**Kick-off: LTO-6 drive module for the tape library**

Operators of our tape libraries replace a failed drive while the rest keeps running. We need a complete LTO-6 tape drive in a carrier that slides into the library's back. Volume is 30,000 a year.

**Cartridge.** It measures 105.4 × 102 × 21.5 mm and weighs 0.22 kg. It holds 846 m of tape, 12.65 mm wide and 6.4 µm thick, with 2,176 tracks in four bands. The robot pushes it in. Ejected, it stands at least 10 mm clear of everything on the module. Seating takes 4 s at most, a full rewind 2 minutes. It must be recoverable without power, and cooling air must stay off the tape.

**Drive.** We also sell it alone, so it stays a 5.25-inch half-height unit: 146.05 mm wide, 42 mm high at most, with the standard M3 side holes.

**Library** (mm, from the rear field's lower left corner). The field is 222 × 43, less two small corners. Nothing but cables stands out more than 35. Pins enter holes of 3.6 at (11.8, 4.3) and 3.0 at (218.2, 5). M3 threads lie at (7, 28.8) and (212.5, 9.8). Guides take 1 mm edges, tops at height 38, reaching x = 10.5 and 218. The mouth lies 235 ± 1 ahead of the frame's seat. A 20-pin DIN 41612 B/3 plug meets the module under its right guide.

**Service.** One person swaps it without tools, against a pull of about 30 N. Mass: 2.2 kg at most.

**Connections.** Two SFF-8088 host ports, one RJ45, and 12 V at up to 3 A. Inlet air reaches 35 °C and may leave 15 K warmer.

**Cost.** Aim for 180 dollars a module, without head and chips, tooling included.

**Means.** We have machining, painting, board assembly and a clean assembly room. Suppliers cover forging, casting, sheet metal, rubber, plastics, powder metal, glass, springs, wire goods, plating, motors and optics.

# The design

**What the tape and the library ask**

The take-up reel must hold 846 m. On a 20 mm hub radius the pack grows to √(20² + 846,000 × 0.0064 / π) = 46.1 mm, so the flanges are 94 mm across. Rewinding in 2 minutes needs 7 m/s on average. I take 9 m/s, which is 94 s plus starting and stopping, and 4,300 rpm on the empty hub.

I budget 30 W, or 2.5 A at 12 V. A 15 K rise then needs 30 / (1.2 × 1,005 × 15) = 1.7 l/s, about 3.5 cfm. I aim for 4.

**Two reels in a half-height box**

Side by side, cartridge and reel take 105 + 94 = 199 mm, and the box is 146 wide. Stacked, the cartridge's 21.5 mm and the reel's 16.4 leave 4.1 of the 42 mm for motors, covers and the drop onto the drive spindle. So they stand in line: 102 + 94 = 196 mm, in a chassis 206 long with a 5 mm bezel.

One deck parts this box. Tape, reels and loader lie above it; board, reel motors and cooling air lie below. Drawing air through the whole box would be simpler, but would carry dust over head and tape. A rear rim and a corner wall shield the upper room from the fan, though the lid's rear seams still leak, and so does a slit between the deck's front edge and the bezel.

The reel motors' hubs pass the deck with 0.75 mm of air all round, an opening of 35 mm² each, and a seal rubbing there would take the little torque in hand. So a wall cast under the deck rings each motor and sits on its base plate, which keeps the duct's air from the hub. Foam frames between board and deck close the openings round the sensors and the memory reader. A soft sealant fills the grommets and the head's slot round their leads; it is free of silicone, whose vapour could foul the head. Sealant and sensors aren't in the model yet.

**Where the fan goes**

The mouth's place and the 211 mm drive leave 23.8 mm between the rear plate's inner face and the drive. A 40 × 28 mm fan does not fit there. A 20 mm one would leave 3.8 mm for its intake and for the cables that cross the gap. The fan therefore stands outside on the plate, where guard and screw heads reach 31.2 mm. It draws air in under the mouth, through a duct 5.4 mm high between board and deck, and past finned heat sinks on the two hottest chips.

**Sled and plate**

The sled is one channel of 1.0 mm galvanised steel, with a rail on the left and a wide shelf on the right that run in the library's guides. The shelf also carries the small power board. The sheet weighs about 0.52 kg; at 1.5 mm it would gain 0.26 kg and break the mass limit.

The rear plate is flat 1.2 mm galvanised steel, held by four staked tabs of the sled. Two captive thumbscrews and a rod handle serve the swap. A stainless cover closes the gap over the cables.

**One motor pulls the cartridge in and down**

A separate drive for the drop would need another motor and its timing. Instead a rack draws a cam slider rearward. The tray's four pins ride in its 45 degree slots and on tracks cast on the chassis. While the pins lie on the tracks, the tray travels 20 mm inward; where the tracks end, the slots force it 4.3 mm down. The cartridge lands on two datum pins and two plain studs of the same height, and a toothed chuck with a magnet takes its reel.

I estimate 18 N at the rack. The stock 0.08 N m worm gear motor gives 0.08 / 0.0054 = 15 N on the pinion's 5.4 mm radius, too little. The 0.2 N m version gives 37 N. At 16 rpm it moves 9 mm/s, so 24.3 mm take 2.7 s. The worm holds the slider without current.

**Threading without a bump in the reel**

The small gear motor swings a grabber 30 degrees, which puts a half-moon leader block onto the cartridge's leader pin. Sharing the load motor would save this motor but add a clutch and couple two movements that must be timed apart. A polyester leader then draws the block round two rollers and past the head into a gate in the reel's flanges. There it fills the hub's flat and completes the round that the tape winds on.

Full pack and an estimated tension of 0.7 N ask 0.7 × 0.046 = 0.032 N m of the reel motor. The flat brushless unit gives 0.035 and runs to 5,500 rpm.

**A head in two stages**

With 2,176 tracks on 12.65 mm, each has less than 6 µm. A 0.5 mm screw on a 20-step motor moves 25 µm a step, so it can choose the band but not follow the track. It lifts a carriage over 9 mm. On the carriage the head hangs on two steel flexures, and a voice coil moves it 0.25 mm each way without friction.

The rollers' lips stand 12.75 mm apart and guide the tape with 0.1 mm of play. Fine grooves let the air out from under it.

**Making 30,000 a year**

The chassis is die-cast aluminium, with draft and a 2 mm deck. Milled from solid it would start as 3.3 kg of billet, which the cost aim rules out. In zinc the deck alone would gain 0.23 kg and pass the mass limit. Only pads, seats, screw holes and the rims of the motors' walls are machined.

Sheet parts come from progressive dies: one thickness each, with bend radii of about one thickness and threads in collars or clinch nuts. Bezel, reel, grabber and block guide are moulded, with draft and mostly thin walls. The reel's winding face is milled true, since tape would wander on a drafted hub. Heat sinks and head holder are sawn from extrusions. Guide rods are hardened and ground.

Motors, fan, head, voice coil, bearings, connectors, chips and screws are bought.

**Order of assembly**

1. Press the rods into the chassis, then screw on the reel and gear motors.
2. Set the loader on the deck and hold it with its studs.
3. Add block guide, chuck, reel, hold-down spring, grabber and leader block.
4. Slide rollers and head actuator onto their rods and clip them. Fit pinions and leader. Pass the leads through the deck and seal them there.
5. Close the drive with main board, bottom cover, bezel and lid.
6. Build up the plate, stake it to the sled, then fit ports, fan and power board.
7. Screw the drive into the sled, plug the cables and fit the gap cover.

**Check against the brief**

- **Drive size:** met; 146.05 mm wide and 41.75 of 42 high over its label, with the standard side holes. Sold alone it has no fan; the buyer has to be asked who supplies the 4 cfm.
- **Rear field:** met; the plate is 222 × 43 mm, and the furthest screw head stands out 31.2 mm of 35.
- **Library interfaces:** met for holes, screws and guide edges, which are at the given places. The 20-pin plug is open: the power board under the shelf has its seat at the front edge, but the connector itself is not drawn, and its exact place has to be asked of the buyer.
- **Mouth:** met at 234.8 mm, within 235 ± 1. The sled reaches 2 mm past it.
- **Ejected cartridge:** met; it stands 14 mm out of the mouth and 12 mm clear of the sled's edge, where 10 are asked.
- **Seating:** met by calculation at 2.7 s, or 2.8 s with the slider's overtravel, of 4 s.
- **Rewind:** 94 s at full speed, to be tested with starts and stops. The reel motor has only a tenth of torque in hand at full pack.
- **Four bands:** the travel is 9.5 mm in all. Three quarters of the tape's width is also 9.5 mm, so this is to be worked out from the format's band pitch, and tested with a servo-written tape.
- **Recovery without power:** to be tested. Keys turn both worms through the bezel, and one turns the supply reel through the floor. All three need the module out of the library, since the bezel faces the robot.
- **Mass:** about 2.0 kg of 2.2, but not shown yet; the small parts on the boards aren't drawn and have to be added up.
- **Supply:** 2.5 A of 3 by budget, to be tested. Chips, reel motors, fan and voice coil are rated 31.4 W, or 2.6 A; starting peaks have to be added.
- **Air:** 4 cfm gives a 13 K rise. The fan moves 11 cfm in free air; its flow through the thin duct is to be tested, as is dust on the tape. Cooling air off the tape is not met: the deck's openings are closed once sealant and sensors are in, but the lid's rear seams leak. Skirt, rim and corner wall only meet edge to edge there, 0.2 mm apart and more. Before release it has to be worked out how they overlap and hold a seal under a lid that still comes off; the model doesn't have this. In front, the bezel's pocket behind the air inlet rises 1.6 mm above the deck over a width of 126 mm, which opens about 200 mm² into the upper room. Before release a rib in that pocket has to close it against the deck's front edge; the model doesn't have this either. The motors' heat behind their walls is to be checked.
- **Connections:** met; two SFF-8088 ports and one RJ45.
- **Swap:** two captive screws, one handle and no tool. The 30 N pull isn't shown and has to be tried: the handle has room for one finger, and the plate's strength is open. Plugging in live needs an inrush limit on the power board, whose circuit isn't drawn.
- **Cost:** not costed; quotes and tooling have to be set against the 180 dollars. Die-casting, stamped sheet, stock gear motors and one motor for both tray movements serve it.

Some weak spots stay open. The flat plate has no stiffening flange; a 60 N jerk bends it with about 1.2 N m, or 170 MPa on the 29 mm left at the jack's opening. The ports' opening beside it leaves only 11 mm, so there the port bracket has to carry most of the bending. DX51D guarantees no yield strength, so the plate needs a flange or a grade that does, to be tested. There is no brush for the head, so it depends on cleaning cartridges; the head's supplier has to say if they are enough. The grabber needs the cartridge's window open well round its corner, which must be tried on cartridges of several makes.

design.py (build123d, millimetres) builds the pieces and their assembly, and ends with product, the parts list, where each made piece names the folder of its shop programs. Its other words: bodies: what moves as one, the first standing still; joins: how the copies of a body hold; joints: a tree, each at 0 in the pose drawn; stops: copies that meet at the end of a range; couples: gears, screws, belts and cables; followers: pushed along until they touch; springs: their two ends; cables: drawn only; order: each copy with the way it comes from, and how far; show: about six seconds of the product at work; flexes: a piece that bends as the hinge; hosted: borne by the machine named in part_of; slings: cloth or cord fast to two bodies; bends: pressed aside as the other moves; part_of: the larger machine; in_place: wound, tied or threaded where it sits; limbs: a latch, tab or flap that bends as part of its piece; yearly: how many are made in a year; spec: the ratings, loads, sizes and flows of such a product; tools: tool points with their payload. Part 1 of 3:

FILE: design.py
"""Half-height LTO-6 SAS tape drive in its library sled, with a cartridge loaded."""
from math import acos, asin, atan2, copysign, cos, degrees, dist, pi, radians, sin, tan

from build123d import *


# ---- Sled. Origin: the rear plate's outer face, at its left end and lower edge; places on the plate are (x, z).
PLATE_W, PLATE_H, PLATE_T = 222, 43, 1.2
EAR_W, EAR_Z, STEP_X, STEP_Z = 8, 20.3, 178, 2.2
GUIDE_HOLES = [((11.8, 4.3), 3.6), ((218.2, 5), 3)]
THUMBS, FERRULE_D, FERRULE_H, THUMB_H, THUMB_TRAVEL = [(7, 28.8), (212.5, 9.8)], 5.6, 5, 12.5, 4.5
CAP_D, CAP_BORE, CAP_H, CAP_TOP, THUMB_HEAD = 10, 7.4, 7.7, 1, 5.5
SPARE_M3, SPARE_M3_D = [(24.8, 27.6), (24.8, 11.5), (37.5, 8.1), (60.5, 6.9), (113.6, 10.5), (174, 9.5), (187.1, 28.5)], 5.4
SPARE_M25, SPARE_M25_D = [(26.4, 5.2), (31.9, 5.2)], 4.2
HANDLE, HANDLE_SPAN, HANDLE_OUT, HANDLE_R, HANDLE_TAP = (46, 36), 30, 27, 10, 9
HANDLE_D = 8
JACK, JACK_W, JACK_H, JACK_SPAN, JACK_EAR = (49.2, 19.4), 16, 13.4, 25, 1.8
BOX_X, BOX_Z, BOX_D, BOX_T = (66, 109), (4, 42), 10, 0.8
LEFT_FOOT, RIGHT_FOOT = (58, 12, 31), (118.2, 14.4, 40)  # the port bracket's feet: outer x, lower z, upper z
PORT_X, PORT_Z, PORT_W, PORT_H, PORT_GAP = 85.1, (31.8, 12.8), 19.4, 7.2, 20
PORT_SCREWS = [(x, z + 5) for z in PORT_Z for x in (71, 104)]
PORT_LAMPS, STATUS_LAMP, PIPE_D, PIPE_L = [(70.7, z - 0.9) for z in PORT_Z], (203.3, 25.7), 2.8, 19
FOOT_SCREWS = [(113.6, 36.8), (113.6, 21.5)]
FAN, FAN_S, FAN_T, FAN_P, FAN_BORE, FAN_HUB = (141.5, 21.5), 40, 28, 32, 37.4, 24
FAN_STRUT, LEAD_HOLE, LEAD_HOLE_D = 155, (120, 30), 4.5  # the strut that carries the leads; their hole
GUARD_T, GUARD_LEG, GUARD_LEG_H, GUARD_FOOT_R = 0.8, 23.8, 27.5, 6
GUARD_RINGS, GUARD_SPOKE = [(5.7, 11.3), (13.5, 18.4)], 2.2
SLED_T, SLED_END, RAIL_X, SHELF_X, SHELF_Z = 1, 238, 10.5, 218, 38
SLED_PLAY, LAND_D = 0.25, 8  # the walls stand clear of the drive, and meet it with four embossed lands
WALL_TAB_Z, WALL_TAB_W, SHELF_TABS, SHELF_TAB_W, STAKE, STAKE_W = 19.4, 6, (177.6, 202.6), 7.5, 0.5, 1.8
SHELF_SCREWS, SHELF_HOLES, SHELF_GAP = [(190, 150), (212, 150), (212, 41.5)], [(194, 14), (194, 34)], 12
COVER_T, COVER_FOOT_X, COVER_SCREW, COVER_SIDE, COVER_NUT_D = 0.8, 177.3, (170.6, 8.3), (13, 30), 4.2
FINGER_X, FINGER_W, FINGER_Y, FINGER_H = 49.5, 10, (6.5, 12, 20.5), 2
GROMMET, GROMMET_D = (13, 18), 16  # (y, z) in the right wall; the looms' plugs pass the bare hole
BOARD_T, SLED_BOARD, PORT_BOARD = 1.6, (168, 19.5, 216, 166), (67, 7, 108, 41)  # outlines
PORT_LEGS, PORT_LEG_D = [(a * 8.8, b * 2.6) for a in (-1, 1) for b in (-1, 1)], 1.2  # a receptacle's shell is soldered through the board
M3_CLEAR, M25_CLEAR, M2_CLEAR, LABEL_T = 3.4, 2.9, 2.4, 0.1

# ---- Drive, 5.25-inch half height. Origin: the middle of its lower rear edge.
DRIVE, DRIVE_W, DRIVE_L, DRIVE_H, BEZEL_D = Vector(90, 25, SLED_T), 146.05, 206, 41.65, 5
MOUNT_Y, MOUNT_Z = (DRIVE_L - 47.4, DRIVE_L - 47.4 - 79.25), 10  # side holes of SFF-8551
SKIN_T, DIMPLE_D, DIMPLE_H = 0.6, 6, 2.4
LID_SCREWS = [(s * 67.2, y) for s, y in ((-1, 13), (-1, 133.5), (1, 29.5), (1, 96))]
RECESS, RECESS_H, RECESS_R = (4.6, 7.4), 1.6, (0.8, 2.2, 2.2, 2.2)  # a low rim closes each toward its window
LID_HOLES, LID_LOUVRE, LOUVRE = [((-63.7, 63.5), 7), ((-52.5, 47.7), 5)], (-18, 3.5), (10.5, 3, 1.3)
LID_CORNER = (-62.5, 7)
LID_TABS, TAB_W = [(-68.3, 179), (-48.5, 179)], 2.8
SEALS = [(-64.4, 120), (64.4, 115)]
RIB_Y, RIB_L, RIB_W, RIB_H = (192.7, 203.6), 102.5, 4, 0.8
DRAFT, MOULD_DRAFT = 1.5, 0.5
DECK_Z, DECK_T, RIM_Z, SKIRT_T, BOSS_Z, EDGE_HOLE = 12, 2, 14, 3, 7.3, 6
SUPPLY, TAKEUP = (13, 154), (16, 50)
CART_W, CART_L, CART_H, CART_Z, TAPE_W = 105.4, 102, 21.5, 14.3, 12.65  # LTO cartridge
TAPE_Z, TAPE_GAP, LEADER_PIN_D, LEADER_PIN_L = 25.1, 13.8, 3, 19.5
STROKE, DROP, SLOT_OVER, SLIDER_OVER = 20, 4.3, 0.3, 0.8
LOADER_T, TRAY_HALF, SLIDER_HALF, TRACK_HALF = 0.8, 53.8, 54.9, 57.2
PIN_D, PIN_Y, PIN_Z = 3, (-17, 21), 18.6  # the loader's places are measured from the supply reel
WALL_Y, SLIDER_Y, TRAY_Y, SLIDER_TOP, TRAY_TOP, DOOR_FINGER = -27, (-51, 26), (-23, 26), 28, 33.7, -51
STUD_X, STUD_Y, STUD_D, STUD_HEAD, STUD_PLAY, NOSE_H, GUIDE_Y, GUIDE_H = 44, (-20, 20), 4, 7, 0.3, 2.5, -42, 2
SPRING_T, SPRING_R, SPRING_Y, SPRING_Z, SPRING_W = 0.4, 2.4, 10.5, 36.1, 10
LEAF_X, LEAF_W, LEAF_L, LEAF_FREE, PEG_PITCH, PEG_Z = 48, 5, 12, 9, 5, 31
NOTCH_Y, NOTCH_DEPTH, CATCH_ROOT, CATCH_LAND, CATCH_W = -28, 1.3, -2, 6, 5
MODULE, PINION_Z, SECTOR_Z, BACKLASH, PINION_H, GEAR_H, RACK_H, RACK_RIM = 0.6, 18, 40, 0.05, 7, 3, 4, 2
RACK_X, RACK_BACK, RACK_TEETH, RACK_SCREWS = -64, -56.5, (-16, 3), [(-59.7, -19), (-59.7, 4)]
LOAD_MOTOR, MOTOR_Z, MOTOR_H, MOTOR_TIP, MOTOR_SCREWS = (SUPPLY[0] + RACK_X - MODULE * PINION_Z / 2, SUPPLY[1] + 5), (DECK_Z, 20), 12, (23, 20), (-3, 9)
GRABBER_Y, GRAB_SWING, GRAB_MESH, BASE_Y, ARM_Y = 95.6, 30, 125, 6, 12
BLOCK_X, BLOCK_Y, BLOCK_L, BLOCK_H, CATCH = 9.5, 15, 24, 16, (-1.5, 5)  # CATCH: where the leader pin enters the block
LEADER_T, LEADER_W, LEADER_END = 0.2, 12.5, 0.7
RETAINER_Y, RETAINER_T, RETAINER_Z, RETAINER_PAD, RETAINER_SLIT, RETAINER_TURN = 2.6, 0.7, (-6.8, 4), (-1.6, 4.3), 1, 5.2
DETENT, DETENT_H, DETENT_ROOT, DETENT_W, DETENT_T, DETENT_RAMP = (5.3, 14), 0.7, 5.5, 1.6, 0.7, 13
RAIL_OUT, RAIL_T, RAIL_TOP, RAIL_WINDOW, RAIL_SCREWS = 1.4, 1.6, 35, 29, [(11.3, -12.5), (11.3, 12.5)]
HUB_R, HUB_FLAT, FLANGE_D, FLANGE_T, REEL_GAP, HUB_WALL = 20, 14.5, 94, 1.5, 13.4, 2
BALANCE_R, BALANCE_TURN = 28, 184
ROTOR_TOP, ROTOR_HUB, ROTOR_PCD, PILOT_D, STATOR_PCD, DISC_T = 13.4, 14, 10, 5, 56, 1.6
MOTOR_WALL, FOAM_T = (53, 48), 1.8  # the wall round a reel motor, outside and inside; the foam round the board's sensors
CHUCK_R, CHUCK_TEETH, CHUCK_H = (17, 21), 60, 3.4
ROLLERS, ROLLER_R, ROLLER_H, BEARING = [(-36, 78), (-36, 17)], 6, 20.3, (3, 7, 3)  # the tape of a full pack passes 1.3 inside the door finger
TRACK_W, ROLLER_LIP, LIP_SLOPE, AIR_GROOVE, AIR_PITCH, AIR_GROOVES = 12.75, 0.6, 15, (0.5, 0.2), 1.5, 8
HEAD_Y, HEAD_H, HEAD_T, COARSE, FINE, WELL_D, WELL_Z = 47.5, 22, 3, 9, 0.25, 8.6, 9
RODS, LEAD_SCREW, COIL = [(-14, 12.5), (-14, -10.5)], (-21, 18), (-13, 0)  # the actuator's places are measured from the head's face
FLEX_T, FLEX_W, FLEX_L, FLEX_LAND, FLEX_Z, FLEX_PITCH, FLEX_HOLE = 0.1, 10, 12, 4, (14.2, 29.5), 5.6, 5.5
CARRIAGE_Z, ARM_Z, COIL_D, MAGNET_D, MAGNET_H, MAGNET_FLOOR = (25.3, 27.3), (15, 17), 7.2, 10, 7.5, 2.2
STEPPER_D, STEPPER_H, STEPPER_SCREWS, LEAD, NUT_D, NUT_H = 10, 10, [(0, -3.2), (0, 3.2)], 0.5, 4, 4
ROD_D, ROD_BORE, SLEEVE_BORE, PAD_Z, COLLAR_D, COLLAR_H, ROD_TOP, ROD_END = 3, 3.1, 3.03, 12.3, 4.2, 1, 39, 1.5
CLIP_GROOVE, CLIP_D, CLIP_T = 2.3, 6, 0.6  # DIN 6799
SLEEVE_D, LIFT_D, COIL_WIRE = 5.4, 6.5, 0.4
PRESS, G5, BOND, CLINCH = 0.03, 0.005, 0.03, 0.1  # fits: in a reamed seat, sliding in a bearing, for glue, in a punched hole
BOARD_SCREWS, BEZEL_SCREWS = [(x, y) for x in (-63, 63) for y in (8, 140, 191)], [(-68, 8), (68, 8)]
WIRE_HOLES, WIRE_HOLE_D, FLEX_SLOT, FLEX_SLOT_SIZE = [(-55, 123), (-58, 76)], 8, (-62, 29), (2.4, 22)
EYES, EYE_W, EYE_H = {"loaded": (46, 181), "ejected": (48, 126.3), "cartridge": (-12, 198), "protect": (-28, 198), "block": (-43.7, 110.6)}, 7, 6  # CNY70
READER, READER_SIZE = (50, 196), (16, 12, 7)
CONTROLLER, CHANNEL, CHIP, CHIP_H = (43, 102), (-4, 102), 23, 2.2
SINK_L, SINK_H, SINK_BASE, FINS, FIN_T, FIN_PITCH = 34, 2.6, 1, 19, 0.9, 2.4
PLUGS = {"host": (36, 6), "serial": (-15, 6), "ethernet": (0, 6)}  # on the main board
UNDER_PLUGS = {"read": (-30, 102.75), "write": (-30, 75.5), "coil": (-54, 33), "lift": (-58, 66), "grab": (-58, 86), "load": (-55, 133), "supply": (-27, 154), "take-up": (-24, 50)}
SLED_PLUGS, PORT_PLUG = {"power": (172, 31), "serial": (198, 33), "fan": (185, 28)}, (99, 25)

# ---- Worked out from the sizes above
HALF, WALL_X = DRIVE_W / 2, [DRIVE.X + s * ((DRIVE_W + SLED_T) / 2 + SLED_PLAY) for s in (-1, 1)]
MOUNTS, PORT_WINDOW = [(DRIVE.Y + y, DRIVE.Z + MOUNT_Z) for y in MOUNT_Y], (PORT_W + 0.6, PORT_H + 0.5)
LID_Z, UNDER_Z, BOARD_Z = DRIVE_H - SKIN_T, DECK_Z - DECK_T, SKIN_T + DIMPLE_H
HANDLE_LEGS = [(HANDLE[0] + s * HANDLE_SPAN / 2, HANDLE[1]) for s in (-1, 1)]
JACK_SCREWS = [(JACK[0] + s * JACK_SPAN / 2, JACK[1] + JACK_EAR) for s in (-1, 1)]
FAN_CORNERS = [(a * FAN_P / 2, b * FAN_P / 2) for a in (-1, 1) for b in (-1, 1)]
FAN_SCREWS = [(FAN[0] + x, FAN[1] + z) for x, z in FAN_CORNERS]
STUDS, GUIDE_STUD = [(s * STUD_X, y) for y in STUD_Y for s in (-1, 1)], (-STUD_X, GUIDE_Y)
COLLAR_Z, TRAY_Z, TAPE_R = PAD_Z + COLLAR_H, DECK_Z + 2 * LOADER_T, ROLLER_R + LEADER_T / 2
PEGS = [(SPRING_Y + s * PEG_PITCH / 2, PEG_Z) for s in (-1, 1)]
HEAD = (ROLLERS[0][0] - ROLLER_R + 0.3, HEAD_Y)
RAILS, GRABBER = (HEAD[0] + RAIL_OUT, HEAD_Y), (ROLLERS[0][0] - ROLLER_R - LEADER_T - BLOCK_X, GRABBER_Y)
FLEX_X = (-HEAD_T - 1.5 * FLEX_LAND - FLEX_L, -HEAD_T - FLEX_LAND / 2)  # the middles of a flexure's lands, on carriage and holder
FLEX_SCREWS = [(x, s * FLEX_PITCH / 2) for x in FLEX_X for s in (-1, 1)]
WORM_Z = [z + MOTOR_H / 2 for z in MOTOR_Z]
MESH = MODULE * (PINION_Z + SECTOR_Z) / 2
LOAD_TURN = degrees((STROKE + DROP) / (MODULE * PINION_Z / 2))
GRAB_TURN, BACK_X = GRAB_SWING * SECTOR_Z / PINION_Z, BLOCK_X + HUB_FLAT - HUB_R - 0.1


def polar(r, angle, about=(0, 0)):
    return about[0] + r * cos(radians(angle)), about[1] + r * sin(radians(angle))


def shifted(points, by):
    return [(x + by[0], y + by[1]) for x, y in points]


def heading(a, ra, b, rb):
    """The way of a tape that leaves radius ra about a for radius rb about b, with both on its left."""
    return degrees(atan2(b[1] - a[1], b[0] - a[0]) - asin((rb - ra) / dist(a, b)))


GRAB_MOTOR = polar(MESH, GRAB_MESH, GRABBER)
GEAR_SCREWS = [[(motor[0], motor[1] - y) for y in MOTOR_SCREWS] for motor in (LOAD_MOTOR, GRAB_MOTOR)]
STEPPER = shifted([LEAD_SCREW], HEAD)[0]
STATOR_SCREWS = [polar(STATOR_PCD / 2, a) for a in (0, 120, 240)]
ROTOR_SCREWS = [polar(ROTOR_PCD / 2, a) for a in (0, 120, 240)]
ROD_PLACES = [*shifted(RODS, HEAD), GRABBER, *ROLLERS]
CUT = Mode.SUBTRACT


def leader_path():
    """The leader's corners, from the block's middle round both rollers and over the head to where it meets the hub, and its last way."""
    wound, head = HUB_R + LEADER_T / 2, (HEAD[0] + LEADER_T / 2, HEAD_Y)
    ways = [-90, heading(ROLLERS[0], TAPE_R, head, 0), heading(head, 0, ROLLERS[1], TAPE_R), heading(ROLLERS[1], TAPE_R, TAKEUP, wound)]
    corners = [polar(TAPE_R / cos(radians(b - a) / 2), (a + b) / 2 - 90, at) for at, a, b in zip(ROLLERS, ways[::2], ways[1::2])]
    return [(ROLLERS[0][0] - TAPE_R, GRABBER_Y + BLOCK_Y), corners[0], head, corners[1], polar(wound, ways[3] - 90, TAKEUP)], ways[3]


# The parked reel stands so that one wrap and the rest of the leader land the block on the middle of the flat
LEADER_PATH, HUB_WAY = leader_path()
FLAT_ANGLE = acos(HUB_FLAT / HUB_R)
WRAP = (HUB_R + LEADER_T / 2) * 2 * (pi - FLAT_ANGLE + sin(FLAT_ANGLE))
REST = FilletPolyline(LEADER_PATH, radius=TAPE_R).length - WRAP
REEL_TURN = HUB_WAY - degrees(REST / (HUB_R + 1.5 * LEADER_T) - sin(FLAT_ANGLE) + FLAT_ANGLE)


# ---- Features that several pieces share
def slab(xs, ys, zs, mode=Mode.ADD):
    with Locations((sum(xs) / 2, sum(ys) / 2, sum(zs) / 2)):
        Box(abs(xs[1] - xs[0]), abs(ys[1] - ys[0]), abs(zs[1] - zs[0]), mode=mode)


def rounds(places, d, start, end, draft=0, mode=Mode.ADD, on=Plane.XY):
    """Bosses or holes, d across at start."""
    with BuildSketch(on.offset(start)) as sketch:
        with Locations(*places):
            Circle(d / 2)
    extrude(sketch.sketch, end - start, taper=draft, mode=mode)


def pads(places, size, start, end, draft=0, mode=Mode.ADD, on=Plane.XY, r=0):
    """Oblong pads or windows, of that size at start."""
    with BuildSketch(on.offset(start)) as sketch:
        with Locations(*places):
            RectangleRounded(*size, r) if r else Rectangle(*size)
    extrude(sketch.sketch, end - start, taper=draft, mode=mode)


def bent(on, line, t, start, end, r=None, draft=0):
    """Sheet or wall along a middle line; its bends have the inner radius r (one, or one each), or one thickness."""
    with BuildSketch(on.offset(start)) as section:
        with BuildLine():
            FilletPolyline(line, radius=[each + t / 2 for each in r] if isinstance(r, list) else (r or t) + t / 2)
        trace(line_width=t)
    extrude(section.sketch, end - start, dir=on.z_dir, taper=draft)


def emboss(places, size, r, z, h):
    """A form with walls at 45 degrees in a skin whose underside is at z; size and r are those of its flat."""
    for level, mode in ((z + SKIN_T * (h > 0), Mode.ADD), (z + SKIN_T * (h < 0), CUT)):
        if size[0] == 2 * r:
            rounds(places, 2 * (r + abs(h)), level, level + h, 45, mode)
        else:
            pads(places, [s + 2 * abs(h) for s in size], level, level + h, 45, mode, r=r + abs(h))


def turned(*profile):
    with BuildSketch(Plane.XZ) as section:
        Polygon(*profile, align=None)
    revolve(section.sketch, Axis.Z)


def cross_recess(d, z):
    for size in ((d, d / 4), (d / 4, d)):
        pads([(0, 0)], size, z, z - 0.45 * d, 8, CUT)


def gear(teeth):
    """Involute spur gear of 20 degrees, with a tooth on +x."""
    pitch, pressure = MODULE * teeth / 2, radians(20)
    radii, base = (pitch - 1.25 * MODULE, pitch, pitch + MODULE), pitch * cos(pressure)
    rolls = [acos(min(1, base / r)) for r in radii]
    halves = [degrees((pi * MODULE / 2 - BACKLASH) / (2 * pitch) + tan(pressure) - pressure - tan(a) + a) for a in rolls]
    with BuildSketch() as outline:
        with BuildLine():
            for k in range(teeth):
                up, down = ([polar(r, 360 * k / teeth + s * a) for r, a in zip(radii, halves)] for s in (-1, 1))
                ThreePointArc(*up)
                ThreePointArc(*down)
                Line(up[2], down[2])
                Line(down[0], polar(radii[0], 360 * (k + 1) / teeth - halves[0]))
        make_face()
    return outline.sketch


FACE, SIDE = Plane.XZ, Plane.YZ  # levels on FACE count toward the viewer, on SIDE to the right


# ---- Made pieces of the sled
def make_rear_plate():
    with BuildPart() as plate:
        with BuildSketch(FACE) as outline:
            Polygon((0, PLATE_H), (0, EAR_Z), (EAR_W, EAR_Z), (EAR_W, 0), (STEP_X, 0), (STEP_X, STEP_Z), (PLATE_W, STEP_Z), (PLATE_W, PLATE_H), align=None)
            fillet(outline.vertices(), 0.6)
        extrude(amount=-PLATE_T)
        through = dict(start=0, end=-2 * PLATE_T, mode=CUT, on=FACE)
        rounds(FOOT_SCREWS + FAN_SCREWS, 3 + PLATE_T, -PLATE_T, -2 * PLATE_T, on=FACE)  # tapped collars
        rounds([STATUS_LAMP], PIPE_D + PLATE_T, -PLATE_T, -2 * PLATE_T, on=FACE)  # keeps the light pipe square
        for places, d in ((FOOT_SCREWS + FAN_SCREWS, 3), (HANDLE_LEGS + JACK_SCREWS, M3_CLEAR), (THUMBS, FERRULE_D), (SPARE_M3, SPARE_M3_D),
                          (SPARE_M25, SPARE_M25_D), ([STATUS_LAMP], PIPE_D), ([FAN], FAN_BORE - 1.4), ([LEAD_HOLE], LEAD_HOLE_D),
                          *(([at], d) for at, d in GUIDE_HOLES)):
            rounds(places, d, **through)
        slab((LEAD_HOLE[0], FAN[0]), (0, PLATE_T), (LEAD_HOLE[1] - 0.7, LEAD_HOLE[1] + 0.7), CUT)  # the fan's plug passes the bore, its leads this slot
        pads([JACK], (JACK_W + 1, JACK_H + 0.6), r=0.6, **through)
        pads([(sum(BOX_X) / 2, sum(PORT_Z) / 2 + 1.7)], (40.2, 31.8), r=1, **through)
        pads([(x, WALL_TAB_Z) for x in WALL_X], (PLATE_T, WALL_TAB_W + 0.3), **through)
        pads([(x, SHELF_Z - SLED_T / 2) for x in SHELF_TABS], (SHELF_TAB_W + 1.7, PLATE_T), **through)
    return plate.part

def make_sled(staked=True):
    top, floor, (left, right) = SHELF_Z - SLED_T / 2, SLED_T / 2, WALL_X
    with BuildPart() as sled:
        bent(FACE, [(RAIL_X, top), (left, top), (left, floor), (right, floor), (right, top), (SHELF_X, top)], SLED_T, -PLATE_T, -SLED_END)
        fillet(sled.edges().filter_by(Axis.Z).group_by(Axis.X)[0].sort_by(Axis.Y)[-1], 3.5)  # the rail's lead-in
        for places, size, head in (([(x, WALL_TAB_Z) for x in WALL_X], (SLED_T, WALL_TAB_W), (STAKE_W, WALL_TAB_W)),
                                   ([(x, top) for x in SHELF_TABS], (SHELF_TAB_W, SLED_T), (SHELF_TAB_W, STAKE_W))):
            pads(places, size, -PLATE_T, 0, on=FACE)
            pads(places, *((head, 0, STAKE) if staked else (size, 0, STAKE * STAKE_W / SLED_T)), on=FACE)
        for x, s in zip(WALL_X, (1, -1)):
            for level, mode in ((x + s * SLED_T / 2, Mode.ADD), (x - s * SLED_T / 2, CUT)):
                rounds(MOUNTS, LAND_D + 2 * SLED_PLAY, level, level + s * SLED_PLAY, 45, mode, SIDE)
        rounds(MOUNTS, M3_CLEAR, 0, PLATE_W, mode=CUT, on=SIDE)
        rounds(shifted([SUPPLY], tuple(DRIVE)), 8, 0, SLED_T, mode=CUT)  # to rewind by hand
        rounds([COVER_SIDE], M3_CLEAR, 0, DRIVE.X, mode=CUT, on=SIDE)
        rounds([GROMMET], GROMMET_D, DRIVE.X, PLATE_W, mode=CUT, on=SIDE)
        rounds([COVER_SCREW], 3 + SLED_T, top, top - 1.5 * SLED_T)
        rounds([COVER_SCREW, *SHELF_HOLES], 3, SHELF_Z, SHELF_Z - 2 * SLED_T, mode=CUT)
        with Locations(*[(x, y, SHELF_Z) for x, y in SHELF_SCREWS]):
            CounterSinkHole(2.1, 2.75, 2 * SLED_T, 90)
    return sled.part


def make_gap_cover():
    """Closes the gap between plate and drive; its finger earths it on the library."""
    top, foot = DRIVE.Z + DRIVE_H - COVER_T / 2, SHELF_Z + COVER_T / 2
    left, right, front, back = WALL_X[0] + (SLED_T + COVER_T) / 2, DRIVE.X + HALF - COVER_T / 2, PLATE_T + 0.3, DRIVE.Y - 0.3
    with BuildPart() as cover:
        bent(FACE, [(left, COVER_SIDE[1] - 5), (left, top), (right, top), (right, foot), (COVER_FOOT_X, foot)], COVER_T, -front, -back)
        slab((left + 10, right - 3), (back - 2 * COVER_T, back), (top - 1, top + 1), CUT)
        bent(SIDE, [(back - 2.5 * COVER_T, top), (back - COVER_T / 2, top), (back - COVER_T / 2, top - 5)], COVER_T, left + 11.2, right - 4.2)  # stiffening flange
        slab((left + 1.5, left + 8.5), (back, back + 7), (top - COVER_T / 2, top + COVER_T / 2))  # tongue over the lid's corner
        fillet(cover.edges().filter_by(Axis.Z).group_by(Axis.X)[-1], 2)
        slab((FINGER_X - FINGER_W / 2 - 1, FINGER_X + FINGER_W / 2 + 1), (FINGER_Y[0] - 1, FINGER_Y[2] + 1.6), (top - 1, top + 1), CUT)
        bent(SIDE, [(front, top), *zip(FINGER_Y, (top, top + FINGER_H, top))], COVER_T, FINGER_X - FINGER_W / 2, FINGER_X + FINGER_W / 2)
        rounds([COVER_SCREW], M3_CLEAR, SHELF_Z, top, mode=CUT)
        rounds([COVER_SIDE], COVER_NUT_D, 0, DRIVE.X, mode=CUT, on=SIDE)  # for a clinch nut
    return cover.part


def make_port_bracket():
    t, inset = BOX_T, 2.5 * BOX_T
    face, (x0, x1), (z0, z1) = t / 2 - BOX_D, BOX_X, BOX_Z
    with BuildPart() as bracket:
        bent(Plane.XY, [(LEFT_FOOT[0], -t / 2), (x0 + t / 2, -t / 2), (x0 + t / 2, face), (x1 - t / 2, face), (x1 - t / 2, -t / 2), (RIGHT_FOOT[0], -t / 2)], t, z0 + inset, z1 - inset)
        for xs, zs in (((0, x0 + t), (0, LEFT_FOOT[1])), ((0, x0 + t), (LEFT_FOOT[2], PLATE_H)), ((x1 - t, PLATE_W), (0, RIGHT_FOOT[1]))):
            slab(xs, (-2 * t - 0.4, 0), zs, CUT)
        corners = bracket.edges().filter_by(Axis.Y).group_by(Axis.X)
        fillet(corners[0] + corners[-1], 2)
        bent(SIDE, [(-0.2, z0 + t / 2), (face, z0 + t / 2), (face, z1 - t / 2), (-0.2, z1 - t / 2)], t, x0 + inset, x1 - inset)
        for zs in ((z0, z0 + t), (z1 - t, z1)):
            slab(BOX_X, (3 * t - BOX_D, -0.2), zs)  # top and bottom close the corners
        rounds(PORT_LAMPS, PIPE_D + t, BOX_D - t, BOX_D - 2 * t, on=FACE)  # collars keep the light pipes square
        through = dict(start=0, end=BOX_D, mode=CUT, on=FACE)
        rounds(PORT_SCREWS + FOOT_SCREWS + JACK_SCREWS[1:], M3_CLEAR, **through)
        rounds(PORT_LAMPS, PIPE_D, **through)
        pads([(PORT_X, z) for z in PORT_Z], PORT_WINDOW, r=0.4, **through)
        pads([(sum(BOX_X) / 2 + 13 * k, -BOX_D / 2) for k in (-1, 0, 1)], (5.5, 1.8), z1 - t, z1, mode=CUT, r=0.4)
        pads([(-BOX_D / 2, 35.5)], (1.8, 4), x0, x0 + t, mode=CUT, on=SIDE, r=0.4)
    return bracket.part


def make_fan_guard():
    """About the fan's axis, on the plate's face."""
    t, leg, screw = GUARD_T, GUARD_T / 2 - GUARD_LEG, FOOT_SCREWS[1][0] - FAN[0]
    with BuildPart() as guard:
        bent(Plane.XY, [(screw - 3.3, -BOX_T - t / 2), (leg, -BOX_T - t / 2), (leg, -FAN_T - t / 2), (0, -FAN_T - t / 2)], t, -GUARD_LEG_H / 2, GUARD_LEG_H / 2)
        with BuildSketch(FACE):
            with Locations((-GUARD_LEG, 0)):
                Rectangle(FAN_S, FAN_S)
            with Locations((screw - 3.3, 0)):
                RectangleRounded(FAN_S, 2 * GUARD_FOOT_R, GUARD_FOOT_R - 1, align=(Align.MIN, Align.CENTER), mode=CUT)
        extrude(amount=BOX_T + 2 * t + 0.4, mode=CUT)
        pads([(0, 0)], (FAN_S, FAN_S), FAN_T, FAN_T + t, on=FACE, r=4)
        with BuildSketch(FACE) as openings:
            for inner, outer in GUARD_RINGS[::-1]:
                Circle(outer)
                Circle(inner, mode=CUT)
            with PolarLocations(0, 2, angular_range=180):
                Rectangle(FAN_S, GUARD_SPOKE, mode=CUT)
            fillet(openings.vertices(), 0.8)
        extrude(amount=FAN_T + t, mode=CUT)
        rounds([*FAN_CORNERS, (screw, 0)], 3.2, 0, FAN_T + t, mode=CUT, on=FACE)
    return guard.part


def make_handle():
    legs = [(s * HANDLE_SPAN / 2, 0) for s in (-1, 1)]
    with BuildPart() as handle:
        with BuildLine():
            FilletPolyline(legs[0], *shifted(legs, (0, -HANDLE_OUT)), legs[1], radius=HANDLE_R)
        with BuildSketch(FACE):
            with Locations(legs[0]):
                Circle(HANDLE_D / 2)
        sweep()
        rounds(legs, 3, 0, HANDLE_TAP, mode=CUT, on=FACE)  # M3
    return handle.part


def serration(d, depth, start, end, mode=Mode.ADD):
    """Twelve teeth on the thumbscrew's head carry the hand's torque; the cap's are deeper, and their crests crush."""
    with BuildSketch(Plane.XY.offset(start)) as section:
        Polygon(*[polar(d / 2 - depth * (k % 2), 15 * k) for k in range(24)], align=None)
    extrude(section.sketch, end - start, mode=mode)


def make_thumb_cap():
    with BuildPart() as cap:
        with BuildSketch():
            Polygon(*[polar(CAP_D / 2 - 0.3 * (k % 3 == 0), 4 * k) for k in range(90)], align=None)  # 30 ribs
        extrude(amount=CAP_H - 0.6, taper=MOULD_DRAFT)
        rounds([(0, 0)], CAP_D - 0.9, CAP_H - 0.6, CAP_H, 25)
        rounds([(0, 0)], CAP_BORE + 0.2, 0, CAP_H - 3 * CAP_TOP, MOULD_DRAFT, CUT)
        serration(CAP_BORE, 0.6, 0, CAP_H - CAP_TOP, CUT)
        rounds([(0, 0)], THUMB_HEAD + 0.2, 0, CAP_H, mode=CUT)
    return cap.part


def make_sled_board():
    x0, y0, x1, y1 = SLED_BOARD
    with BuildPart() as board:
        pads([((x0 + x1) / 2, (y0 + y1) / 2)], (x1 - x0, y1 - y0), 0, BOARD_T, r=2)
        rounds(SHELF_SCREWS, 3.2, 0, BOARD_T, mode=CUT)
        rounds([((x0 + x1) / 2 + s * 16.51, y1 - 2.76) for s in (-1, 1)], 2.85, 0, BOARD_T, mode=CUT)  # DIN 41612 B/3 plug, for the library
    return board.part


def make_port_board():
    x0, y0, x1, y1 = PORT_BOARD
    with BuildPart() as board:
        pads([((x0 + x1) / 2, (y0 + y1) / 2)], (x1 - x0, y1 - y0), 0, BOARD_T, r=2)
        rounds(PORT_SCREWS, 3.2, 0, BOARD_T, mode=CUT)
        for z in PORT_Z:
            rounds(shifted(PORT_LEGS, (PORT_X, z)), PORT_LEG_D, 0, BOARD_T, mode=CUT)
    return board.part


# ---- Made pieces of the drive
CHASSIS_HOLES = {  # name: (places, size, top, bottom)
    "lid": (LID_SCREWS, 2, LID_Z - RECESS_H, LID_Z - RECESS_H - 6),
    "seats": (ROD_PLACES + shifted([*STUDS, GUIDE_STUD], SUPPLY), ROD_D - PRESS, PAD_Z, BOSS_Z),
    "clear": ([*GEAR_SCREWS[0], *GEAR_SCREWS[1], *shifted(STEPPER_SCREWS, STEPPER)], M2_CLEAR, MOTOR_Z[1], UNDER_Z),
    "stators": (shifted(STATOR_SCREWS, SUPPLY) + shifted(STATOR_SCREWS, TAKEUP), 2, DECK_Z, BOARD_Z + 1),
    "board": (BOARD_SCREWS, 2.5, DECK_Z, BOARD_Z + BOARD_T),
    "rails": (shifted(RAIL_SCREWS, RAILS), 2, DECK_Z, BOSS_Z),
}
CHASSIS_PADS, WELL = [(GEAR_SCREWS[1], MOTOR_Z[1]), (ROD_PLACES, PAD_Z)], (HEAD[0] - HEAD_T / 2, HEAD_Y)


def make_chassis(stock=0):
    """The deck parts the tape room above from board and air below; the die parts at its top. With stock on the pads, it is the raw casting."""
    cast, middle = dict(start=DECK_Z, draft=DRAFT), DRIVE_L / 2
    lean = tan(radians(DRAFT))
    with BuildPart() as chassis:
        pads([(0, middle)], (DRIVE_W, DRIVE_L), end=UNDER_Z, **cast)
        sides = [(s * (HALF - SKIRT_T / 2), middle) for s in (-1, 1)]
        pads(sides, (SKIRT_T, DRIVE_L), end=SKIN_T, **cast)
        pads(sides, (SKIRT_T, DRIVE_L), end=RIM_Z, **cast)
        fillet([e for e in chassis.edges().filter_by(Axis.Y) if abs(e.center().X) < HALF - 2 and abs(e.center().Z - DECK_Z + 1) < 1.1], 0.8)
        pads([(0, DECK_T / 2)], (DRIVE_W - 2, DECK_T), end=RIM_Z, **cast)  # rear rim and corner wall keep the fan from drawing on the tape room
        (x, y), wall = LID_CORNER, dict(start=DECK_Z, end=LID_Z - 0.4, draft=1)
        pads([((x - HALF) / 2, y - 1.8)], (HALF + x - 0.4, 2.8), **wall)
        pads([(x - 1.6, y / 2 - 0.1)], (2.8, y - 0.6), **wall)
        pads([(s * (HALF - 4), y) for s in (-1, 1) for y in MOUNT_Y], (8, 7), end=MOUNT_Z - 3.5, **cast)
        pads([(x, DRIVE_L - 4.5) for x, z in BEZEL_SCREWS], (6, 9), end=BOARD_Z + BOARD_T + 0.7, **cast)
        pads([(x, y) for x in (-22, 54) for y in (43, 158)], (2, 52), end=UNDER_Z - 1.5, **cast)  # ribs, along the air
        rounds([SUPPLY, TAKEUP], MOTOR_WALL[0], end=BOARD_Z + 1 - stock, **cast)  # with the stator's plate, these walls keep the duct's air from the hubs
        rounds([SUPPLY, TAKEUP], MOTOR_WALL[1], UNDER_Z, SKIN_T, -DRAFT, CUT)
        rounds([WELL], WELL_D + 3.4, end=BOSS_Z, **cast)
        for name, d, more in (("seats", 6.6, 0), ("stators", 5, stock), ("board", 6, 0), ("rails", 5, 0)):
            rounds(CHASSIS_HOLES[name][0], d, end=CHASSIS_HOLES[name][3] - more, **cast)
        rounds(LID_SCREWS, 6, end=LID_Z - RECESS_H, **cast)
        for places, top in CHASSIS_PADS:
            rounds(places, 7, end=top + stock, **cast)
        stops = [(GRABBER[0] + BACK_X - 4, GRABBER_Y + 9), polar((BASE_Y + 2) * 2 ** 0.5, -45 - GRAB_SWING, GRABBER)]
        rounds(stops, 4 + 2 * lean * (COLLAR_Z - DECK_Z), end=COLLAR_Z + 1.5, **cast)  # the grabber's two stops
        slot = PIN_D / 2 - lean * (PIN_Z - DECK_Z)  # the tray's pins run on four tracks; the front pair meets two horns and drops beside them
        feet = shifted([(s * TRACK_HALF, y) for s in (-1, 1) for y in PIN_Y], SUPPLY)
        pads(shifted(feet, (0, slot + (STROKE + 3) / 2)), (3, STROKE + 3), end=PIN_Z + DROP - PIN_D / 2, **cast)
        pads(shifted(feet[1::2], (0, -slot - 2.2)), (3, 4), end=PIN_Z + DROP + PIN_D / 2, **cast)
        rounds([SUPPLY, TAKEUP], ROTOR_HUB + 1.5, DECK_Z, UNDER_Z, -3, CUT)
        rounds([WELL], WELL_D, DECK_Z, WELL_Z, 3, CUT)  # the head's lower end dips into it
        pads(EYES.values(), (EYE_W + 1, EYE_W + 1), DECK_Z, UNDER_Z, -3, CUT, r=1)  # the board's sensors stand in these
        pads([READER], (READER_SIZE[0] + 1, READER_SIZE[1] + 1), DECK_Z, UNDER_Z, -3, CUT, r=1)
        pads([FLEX_SLOT], FLEX_SLOT_SIZE, DECK_Z, UNDER_Z, -3, CUT, r=1)
        rounds(WIRE_HOLES, WIRE_HOLE_D, DECK_Z, UNDER_Z, -3, CUT)
        if not stock:
            for places, d, top, bottom in CHASSIS_HOLES.values():
                rounds(places, d, top, bottom, mode=CUT)
            for s in (-1, 1):
                rounds([(y, MOUNT_Z) for y in MOUNT_Y], 3, s * HALF, s * (HALF - EDGE_HOLE), mode=CUT, on=SIDE)
            rounds(BEZEL_SCREWS, 2.5, -DRIVE_L, EDGE_HOLE - DRIVE_L, mode=CUT, on=FACE)
    return chassis.part


def make_lid():
    t, edge, top, end = SKIN_T, HALF - SKIN_T / 2, LID_Z + SKIN_T / 2, DRIVE_L + BEZEL_D
    skirt, corner, (length, width, depth) = RIM_Z + 0.2, LID_CORNER, LOUVRE
    with BuildPart() as lid:
        bent(FACE, [(-edge, skirt), (-edge, top), (edge, top), (edge, skirt)], t, -3 * t, -end)
        bent(SIDE, [(t / 2, skirt), (t / 2, top), (10, top)], t, corner[0], HALF - 3 * t)
        slab((-HALF, corner[0]), (0, corner[1]), (0, DRIVE_H), CUT)
        for (x, y), r in zip(LID_SCREWS, RECESS_R):
            emboss([(x, y)], RECESS, r, LID_Z, -RECESS_H)
            pads([(copysign(HALF, x), y)], (4 * t + 0.2, 12), DRIVE_H, LID_Z - 3, mode=CUT)  # window in the bend
        emboss([(SUPPLY[0], y) for y in RIB_Y], (RIB_L, RIB_W), 0.5, LID_Z, -RIB_H)
        for level, mode in ((LID_Z, Mode.ADD), (DRIVE_H, CUT)):
            with Locations(Location((*LID_LOUVRE, level), (-90, 0, 0))):
                Wedge(length, depth, width, depth, width, length - depth, width, align=(Align.CENTER, Align.MIN, Align.CENTER), mode=mode)
        rounds(LID_SCREWS, M2_CLEAR, DRIVE_H, LID_Z - RECESS_H, mode=CUT)
        for at, d in LID_HOLES:
            rounds([at], d, LID_Z, DRIVE_H, mode=CUT)
        pads(LID_TABS, (TAB_W + 1.6, 4.6), LID_Z, DRIVE_H, mode=CUT, r=0.3)
        for x, y in LID_TABS:
            bent(SIDE, [(y + 3, top), (y + 1, top), (y + 1, top - 2.6)], t, x - TAB_W / 2, x + TAB_W / 2)
    return lid.part


def make_bottom_cover():
    with BuildPart() as cover:
        pads([(0, DRIVE_L / 2)], (DRIVE_W - 2.2, DRIVE_L - 1), 0, SKIN_T, r=2)
        emboss(BOARD_SCREWS, (DIMPLE_D, DIMPLE_D), DIMPLE_D / 2, 0, DIMPLE_H)
        rounds(BOARD_SCREWS, M25_CLEAR, 0, BOARD_Z, mode=CUT)
        rounds([SUPPLY], 8, 0, SKIN_T, mode=CUT)  # to rewind by hand
    return cover.part


SILL, MOUTH_W, BEZEL_T = TRAY_Z + DROP - 0.3, CART_W + 0.6, 2
BEZEL_POCKETS = [((BEZEL_T + 1 - HALF, SUPPLY[0] - MOUTH_W / 2 - 2 * BEZEL_T), (SILL - BEZEL_T, LID_Z - BEZEL_T)), ((-63, 63), (SKIN_T + BEZEL_T, SILL - 2 * BEZEL_T)),
                 ((SUPPLY[0] + MOUTH_W / 2 + BEZEL_T, HALF - 2.4), (DECK_Z, LID_Z - BEZEL_T))]


def make_bezel():
    """On the chassis' front face. The mouth is the LTO's 106 wide, with a lead-in of 45 degrees; the lid roofs it."""
    with BuildPart() as bezel:
        pads([(0, (SKIN_T + LID_Z) / 2)], (DRIVE_W - 2 * SKIN_T - 0.4, LID_Z - SKIN_T - 0.2), 0, -BEZEL_D, MOULD_DRAFT, on=FACE, r=1)
        for (x0, x1), (z0, z1) in BEZEL_POCKETS:
            pads([((x0 + x1) / 2, (z0 + z1) / 2)], (x1 - x0, z1 - z0), 0, BEZEL_T - BEZEL_D, 1, CUT, FACE)  # cored out from behind
        mouth = [(SUPPLY[0], SILL + CART_H)]
        pads(mouth, (MOUTH_W, 2 * CART_H), 0, -BEZEL_D, -MOULD_DRAFT, CUT, FACE)
        pads(mouth, (MOUTH_W, 2 * CART_H), BEZEL_T - BEZEL_D, -BEZEL_D, -45, CUT, FACE)
        pads([(6 * k, 7.3) for k in range(-10, 11)], (4.6, 8.6), 0, -BEZEL_D, mode=CUT, on=FACE)  # air inlet
        rounds(zip((LOAD_MOTOR[0], GRAB_MOTOR[0]), WORM_Z), 4, 0, -BEZEL_D, mode=CUT, on=FACE)  # a key reaches both worms, to unload without power
        rounds(BEZEL_SCREWS, 5.4, -BEZEL_T, -BEZEL_D, mode=CUT, on=FACE)
        rounds(BEZEL_SCREWS, M25_CLEAR, 0, -BEZEL_D, mode=CUT, on=FACE)
    return bezel.part

def make_main_board():
    with BuildPart() as board:
        pads([(0, DRIVE_L / 2)], (DRIVE_W - 10, DRIVE_L - 4), 0, BOARD_T, r=2)
        rounds([SUPPLY, TAKEUP], STATOR_PCD + 9, 0, BOARD_T, mode=CUT)
        rounds(BOARD_SCREWS, 2.7, 0, BOARD_T, mode=CUT)
        rounds(WIRE_HOLES, WIRE_HOLE_D, 0, BOARD_T, mode=CUT)  # the mechanism's leads pass down to plugs on the underside
        pads([FLEX_SLOT], [s + 1.6 for s in FLEX_SLOT_SIZE], 0, BOARD_T, mode=CUT, r=1.5)
    return board.part


def sink_section():
    half, fin = (FINS - 1) * FIN_PITCH / 2, ((-FIN_T / 2, SINK_BASE), (-FIN_T / 2, SINK_H), (FIN_T / 2, SINK_H), (FIN_T / 2, SINK_BASE))
    comb = [(k * FIN_PITCH - half + x, z) for k in range(FINS) for x, z in fin][1:-1]
    return [(comb[0][0], 0), (comb[-1][0], 0), *comb[::-1]]


def make_heat_sink():
    """It fills the duct over its chip, and stands clear of the deck: the heat goes to the air, not to the tape."""
    with BuildPart() as sink:
        with BuildSketch(FACE):
            Polygon(*sink_section(), align=None)
        extrude(amount=SINK_L / 2, both=True)
    return sink.part


def make_cam_slider():
    """Two cam plates on one floor, about the supply reel; their slots fall at 45 degrees toward the mouth.
    Only the three studs beside the rack guide it; slots and pins are greased. All slots have overtravel, so that it runs on until the tray is clamped on its floor."""
    t, side, floor, top = LOADER_T, SLIDER_HALF - LOADER_T / 2, DECK_Z + LOADER_T / 2, SLIDER_TOP - LOADER_T / 2
    travel = STROKE + DROP + SLIDER_OVER
    with BuildPart() as slider:
        bent(FACE, [(RACK_X + 1.2, top), (-side, top), (-side, floor), (side, floor), (side, top)], t, -WALL_Y, -SLIDER_Y[1])
        pads([(0, (SLIDER_Y[0] + WALL_Y) / 2 + 2)], (2 * STUD_X + 12, WALL_Y - SLIDER_Y[0] + 4), DECK_Z, DECK_Z + t, r=2)
        pads([(-STUD_X, GUIDE_Y - travel / 2 - 1)], (12, travel + 5), DECK_Z, DECK_Z + t, r=2)
        with BuildSketch(SIDE):
            with Locations(*[(y - DROP / 2, PIN_Z + DROP / 2) for y in PIN_Y]):
                SlotCenterToCenter(DROP * 2 ** 0.5 + 2 * SLOT_OVER, PIN_D + 0.2, rotation=-45)
        extrude(amount=SLIDER_HALF, both=True, mode=CUT)
        with BuildSketch(Plane.XY.offset(DECK_Z)):
            for places, width in (([GUIDE_STUD, *STUDS[::2]], STUD_D + 0.2), (STUDS[1::2], STUD_D + 1.2), ([(0, 0)], ROTOR_HUB + 2)):
                with Locations(*shifted(places, (0, SLIDER_OVER - travel / 2))):
                    SlotCenterToCenter(travel, width, rotation=90)
        extrude(amount=t, mode=CUT)
        rounds(RACK_SCREWS, 2 + t, top, top - t / 2 - 0.7)  # tapped collars
        rounds(RACK_SCREWS, 2, SLIDER_TOP, top - 2 * t, mode=CUT)
    return slider.part


def make_tray():
    """Its floor sinks 0.7 below the studs' heads, and leaves the cartridge on them."""
    t, side, floor, stop = LOADER_T, TRAY_HALF - LOADER_T / 2, TRAY_Z - LOADER_T / 2, -CART_L / 2 - LOADER_T / 2
    with BuildPart() as tray:
        bent(FACE, [(-side, TRAY_TOP), (-side, floor), (side, floor), (side, TRAY_TOP)], t, -TRAY_Y[0], -TRAY_Y[1])
        bent(SIDE, [(stop, CART_Z + 8), (stop, floor), (0, floor)], t, -15, 15)  # the cartridge's stop
        bent(Plane.XY, [(DOOR_FINGER, WALL_Y + t / 2), (-side, WALL_Y + t / 2), (-side, 0)], t, TAPE_Z - 2, TAPE_Z + 2)  # the finger that opens its door
        slab((CART_W / 2, TRAY_HALF), (TRAY_Y[0], CATCH_ROOT - CATCH_LAND), (TRAY_TOP - CATCH_W - 0.5, TRAY_TOP), CUT)  # the catch spring's leaf lies free
        rounds([(0, 0)], 2 * CHUCK_R[1] + 2, 0, CART_Z, mode=CUT)
        rounds(STUDS, STUD_HEAD + 1, 0, CART_Z, mode=CUT)
        rounds([(y, PIN_Z) for y in PIN_Y], PIN_D - CLINCH, -TRAY_HALF, TRAY_HALF, mode=CUT, on=SIDE)
        for s in (-1, 1):  # half-sheared pegs for the spring
            rounds(PEGS, 2, s * TRAY_HALF, s * (TRAY_HALF + t / 2), on=SIDE)
            rounds(PEGS, 2, s * (TRAY_HALF - t), s * (TRAY_HALF - t / 2), mode=CUT, on=SIDE)
    return tray.part


def make_hold_down_spring():
    """Two leaves, free LEAF_FREE degrees lower than they sit, take up the play of pegs, studs and cams, and press the cartridge down beside its reel with 8 N in all."""
    t, side, tip = SPRING_T, TRAY_HALF + SPRING_T / 2, CART_Z + CART_H + SPRING_T / 2
    root, leg = SPRING_Y - SPRING_W / 2 - 1, PEG_Z - 2
    with BuildPart() as spring:
        bent(FACE, [(-side, leg), (-side, SPRING_Z), (side, SPRING_Z), (side, leg)], t, -SPRING_Y - SPRING_W / 2, SPRING_W / 2 - SPRING_Y, SPRING_R)
        for x in (-LEAF_X, LEAF_X):
            bent(SIDE, [(SPRING_Y, SPRING_Z), (root, SPRING_Z), (root - LEAF_L, tip), (root - LEAF_L - 2.5, tip + 0.3)], t, x - LEAF_W / 2, x + LEAF_W / 2, SPRING_R)
        fillet(spring.edges().filter_by(Axis.Z).filter_by_position(Axis.Y, root + 0.5, SPRING_Y).filter_by_position(Axis.X, -CART_W / 2, CART_W / 2), 2 * t)  # the leaves' roots
        rounds(PEGS, 2.1, -HALF, HALF, mode=CUT, on=SIDE)
    return spring.part


def make_catch_spring():
    """Welded to the tray's right wall. Its nose falls into the cartridge's side notch at the stop, and holds it there with 2 to 3 N."""
    x, apex = TRAY_HALF + SPRING_T / 2, CART_W / 2 - NOTCH_DEPTH + SPRING_T / 2 - (2 ** 0.5 - 1) * (SPRING_R + SPRING_T / 2)
    with BuildPart() as spring:
        bent(Plane.XY, [(x, CATCH_ROOT), (x, NOTCH_Y + x - apex), (apex, NOTCH_Y), (x, NOTCH_Y - x + apex)], SPRING_T, TRAY_TOP - CATCH_W, TRAY_TOP, SPRING_R)
    return spring.part


def stud_profile(top=CART_Z - DECK_Z, nose=False):
    """The stud guides the slider and holds it down; the cartridge lands on a head of full height, and a nose enters its datum hole."""
    foot, step, r = BOSS_Z + 0.3 - DECK_Z, LOADER_T + STUD_PLAY, ROD_D / 2
    tip = [(1.5, top), (1.5, top + NOSE_H - 1.5), (0.5, top + NOSE_H), (0, top + NOSE_H)] if nose else [(0, top)]
    return [(0, foot), (r - 0.3, foot), (r, foot + 0.5), (r, 0), (STUD_D / 2, 0), (STUD_D / 2, step), (STUD_HEAD / 2, step),
            (STUD_HEAD / 2, top - 0.2), (STUD_HEAD / 2 - 0.2, top), *tip]


def rod_profile():
    """Pressed in to its collar, whose underside is z = 0. What it carries slides on, and comes off again when the clip is drawn."""
    r, foot, clip = (ROD_D - G5) / 2, BOSS_Z - PAD_Z, ROD_TOP - PAD_Z
    collar = [(r, 0), (COLLAR_D / 2, 0), (COLLAR_D / 2, COLLAR_H), (r, COLLAR_H)]
    groove = [(r, clip), (CLIP_GROOVE / 2, clip), (CLIP_GROOVE / 2, clip + CLIP_T + 0.05), (r, clip + CLIP_T + 0.05)]
    return [(0, foot), (r - 0.3, foot), (r, foot + 0.5), *collar, *groove, (r, clip + ROD_END - 0.2), (r - 0.2, clip + ROD_END), (0, clip + ROD_END)]


def make_pin(profile):
    with BuildPart() as pin:
        turned(*profile)
    return pin.part


TRACK_Z, LIP_RUN = TAPE_Z - COLLAR_Z, ROLLER_LIP * tan(radians(LIP_SLOPE))
GROOVE_Z = [TRACK_Z + AIR_PITCH * (k - (AIR_GROOVES - 1) / 2) for k in range(AIR_GROOVES)]


def make_roller():
    """Two lips guide the tape's edges, and grooves bleed the air from under it; the leader block rides over the lips. One reamed bore keeps both bearings in line."""
    seat, r, lip, (width, depth) = (BEARING[1] + BOND) / 2, ROLLER_R, ROLLER_R + ROLLER_LIP, AIR_GROOVE
    low, high = TRACK_Z - TRACK_W / 2, TRACK_Z + TRACK_W / 2
    grooves = [point for z in GROOVE_Z for point in ((r, z - width / 2), (r - depth, z - width / 2), (r - depth, z + width / 2), (r, z + width / 2))]
    with BuildPart() as roller:
        turned((seat, 0), (lip, 0), (lip, low - LIP_RUN), (r, low), *grooves, (r, high), (lip, high + LIP_RUN), (lip, ROLLER_H), (seat, ROLLER_H))
    return roller.part


def d_shaft(grow, start, end, mode=Mode.ADD):
    with BuildSketch(Plane.XY.offset(start)) as section:
        Circle(1.5 + grow)
        with Locations((0, 2 + grow)):
            Rectangle(4, 2, mode=CUT)
    extrude(section.sketch, end - start, mode=mode)


def make_pinion():
    with BuildPart() as pinion:
        extrude(gear(PINION_Z), PINION_H)
        d_shaft(-PRESS / 2, 0, PINION_H, CUT)
    return pinion.part


def make_rack():
    pitch, slope = pi * MODULE, tan(radians(20))
    gaps = [LOAD_MOTOR[1] - SUPPLY[1] + k * pitch for k in range(RACK_TEETH[0], RACK_TEETH[1] + 1)]
    tip, root, half = RACK_X - MODULE, RACK_X + 1.25 * MODULE, pitch / 4 + BACKLASH / 2
    flanks = [(tip, -half - MODULE * slope), (root, -half + 1.25 * MODULE * slope), (root, half - 1.25 * MODULE * slope), (tip, half + MODULE * slope)]
    with BuildPart() as rack:
        with BuildSketch():
            Polygon(*[(x, y + gap) for gap in gaps for x, y in flanks][2:-2], (RACK_BACK, gaps[-1] + flanks[1][1]), (RACK_BACK, gaps[0] + flanks[2][1]), align=None)
        extrude(amount=PINION_H, dir=(0, 0, 1))
        slab((RACK_X + RACK_RIM, RACK_BACK), (-CART_L, CART_L), (RACK_H, PINION_H), CUT)
        rounds(RACK_SCREWS, M2_CLEAR - 0.2, 0, RACK_H, mode=CUT)
    return rack.part


SECTOR_LEVEL, KEY, ARM_LEVEL = ROD_TOP - 0.1 - GEAR_H, 5, CART_Z + 1.1
LIP, LIP_T = shifted([(0.8, 5.5), (0.8, 1), (4.5, -4)], (BLOCK_X, BLOCK_Y - BLOCK_L / 2)), 1.2  # it flares to take the returning block
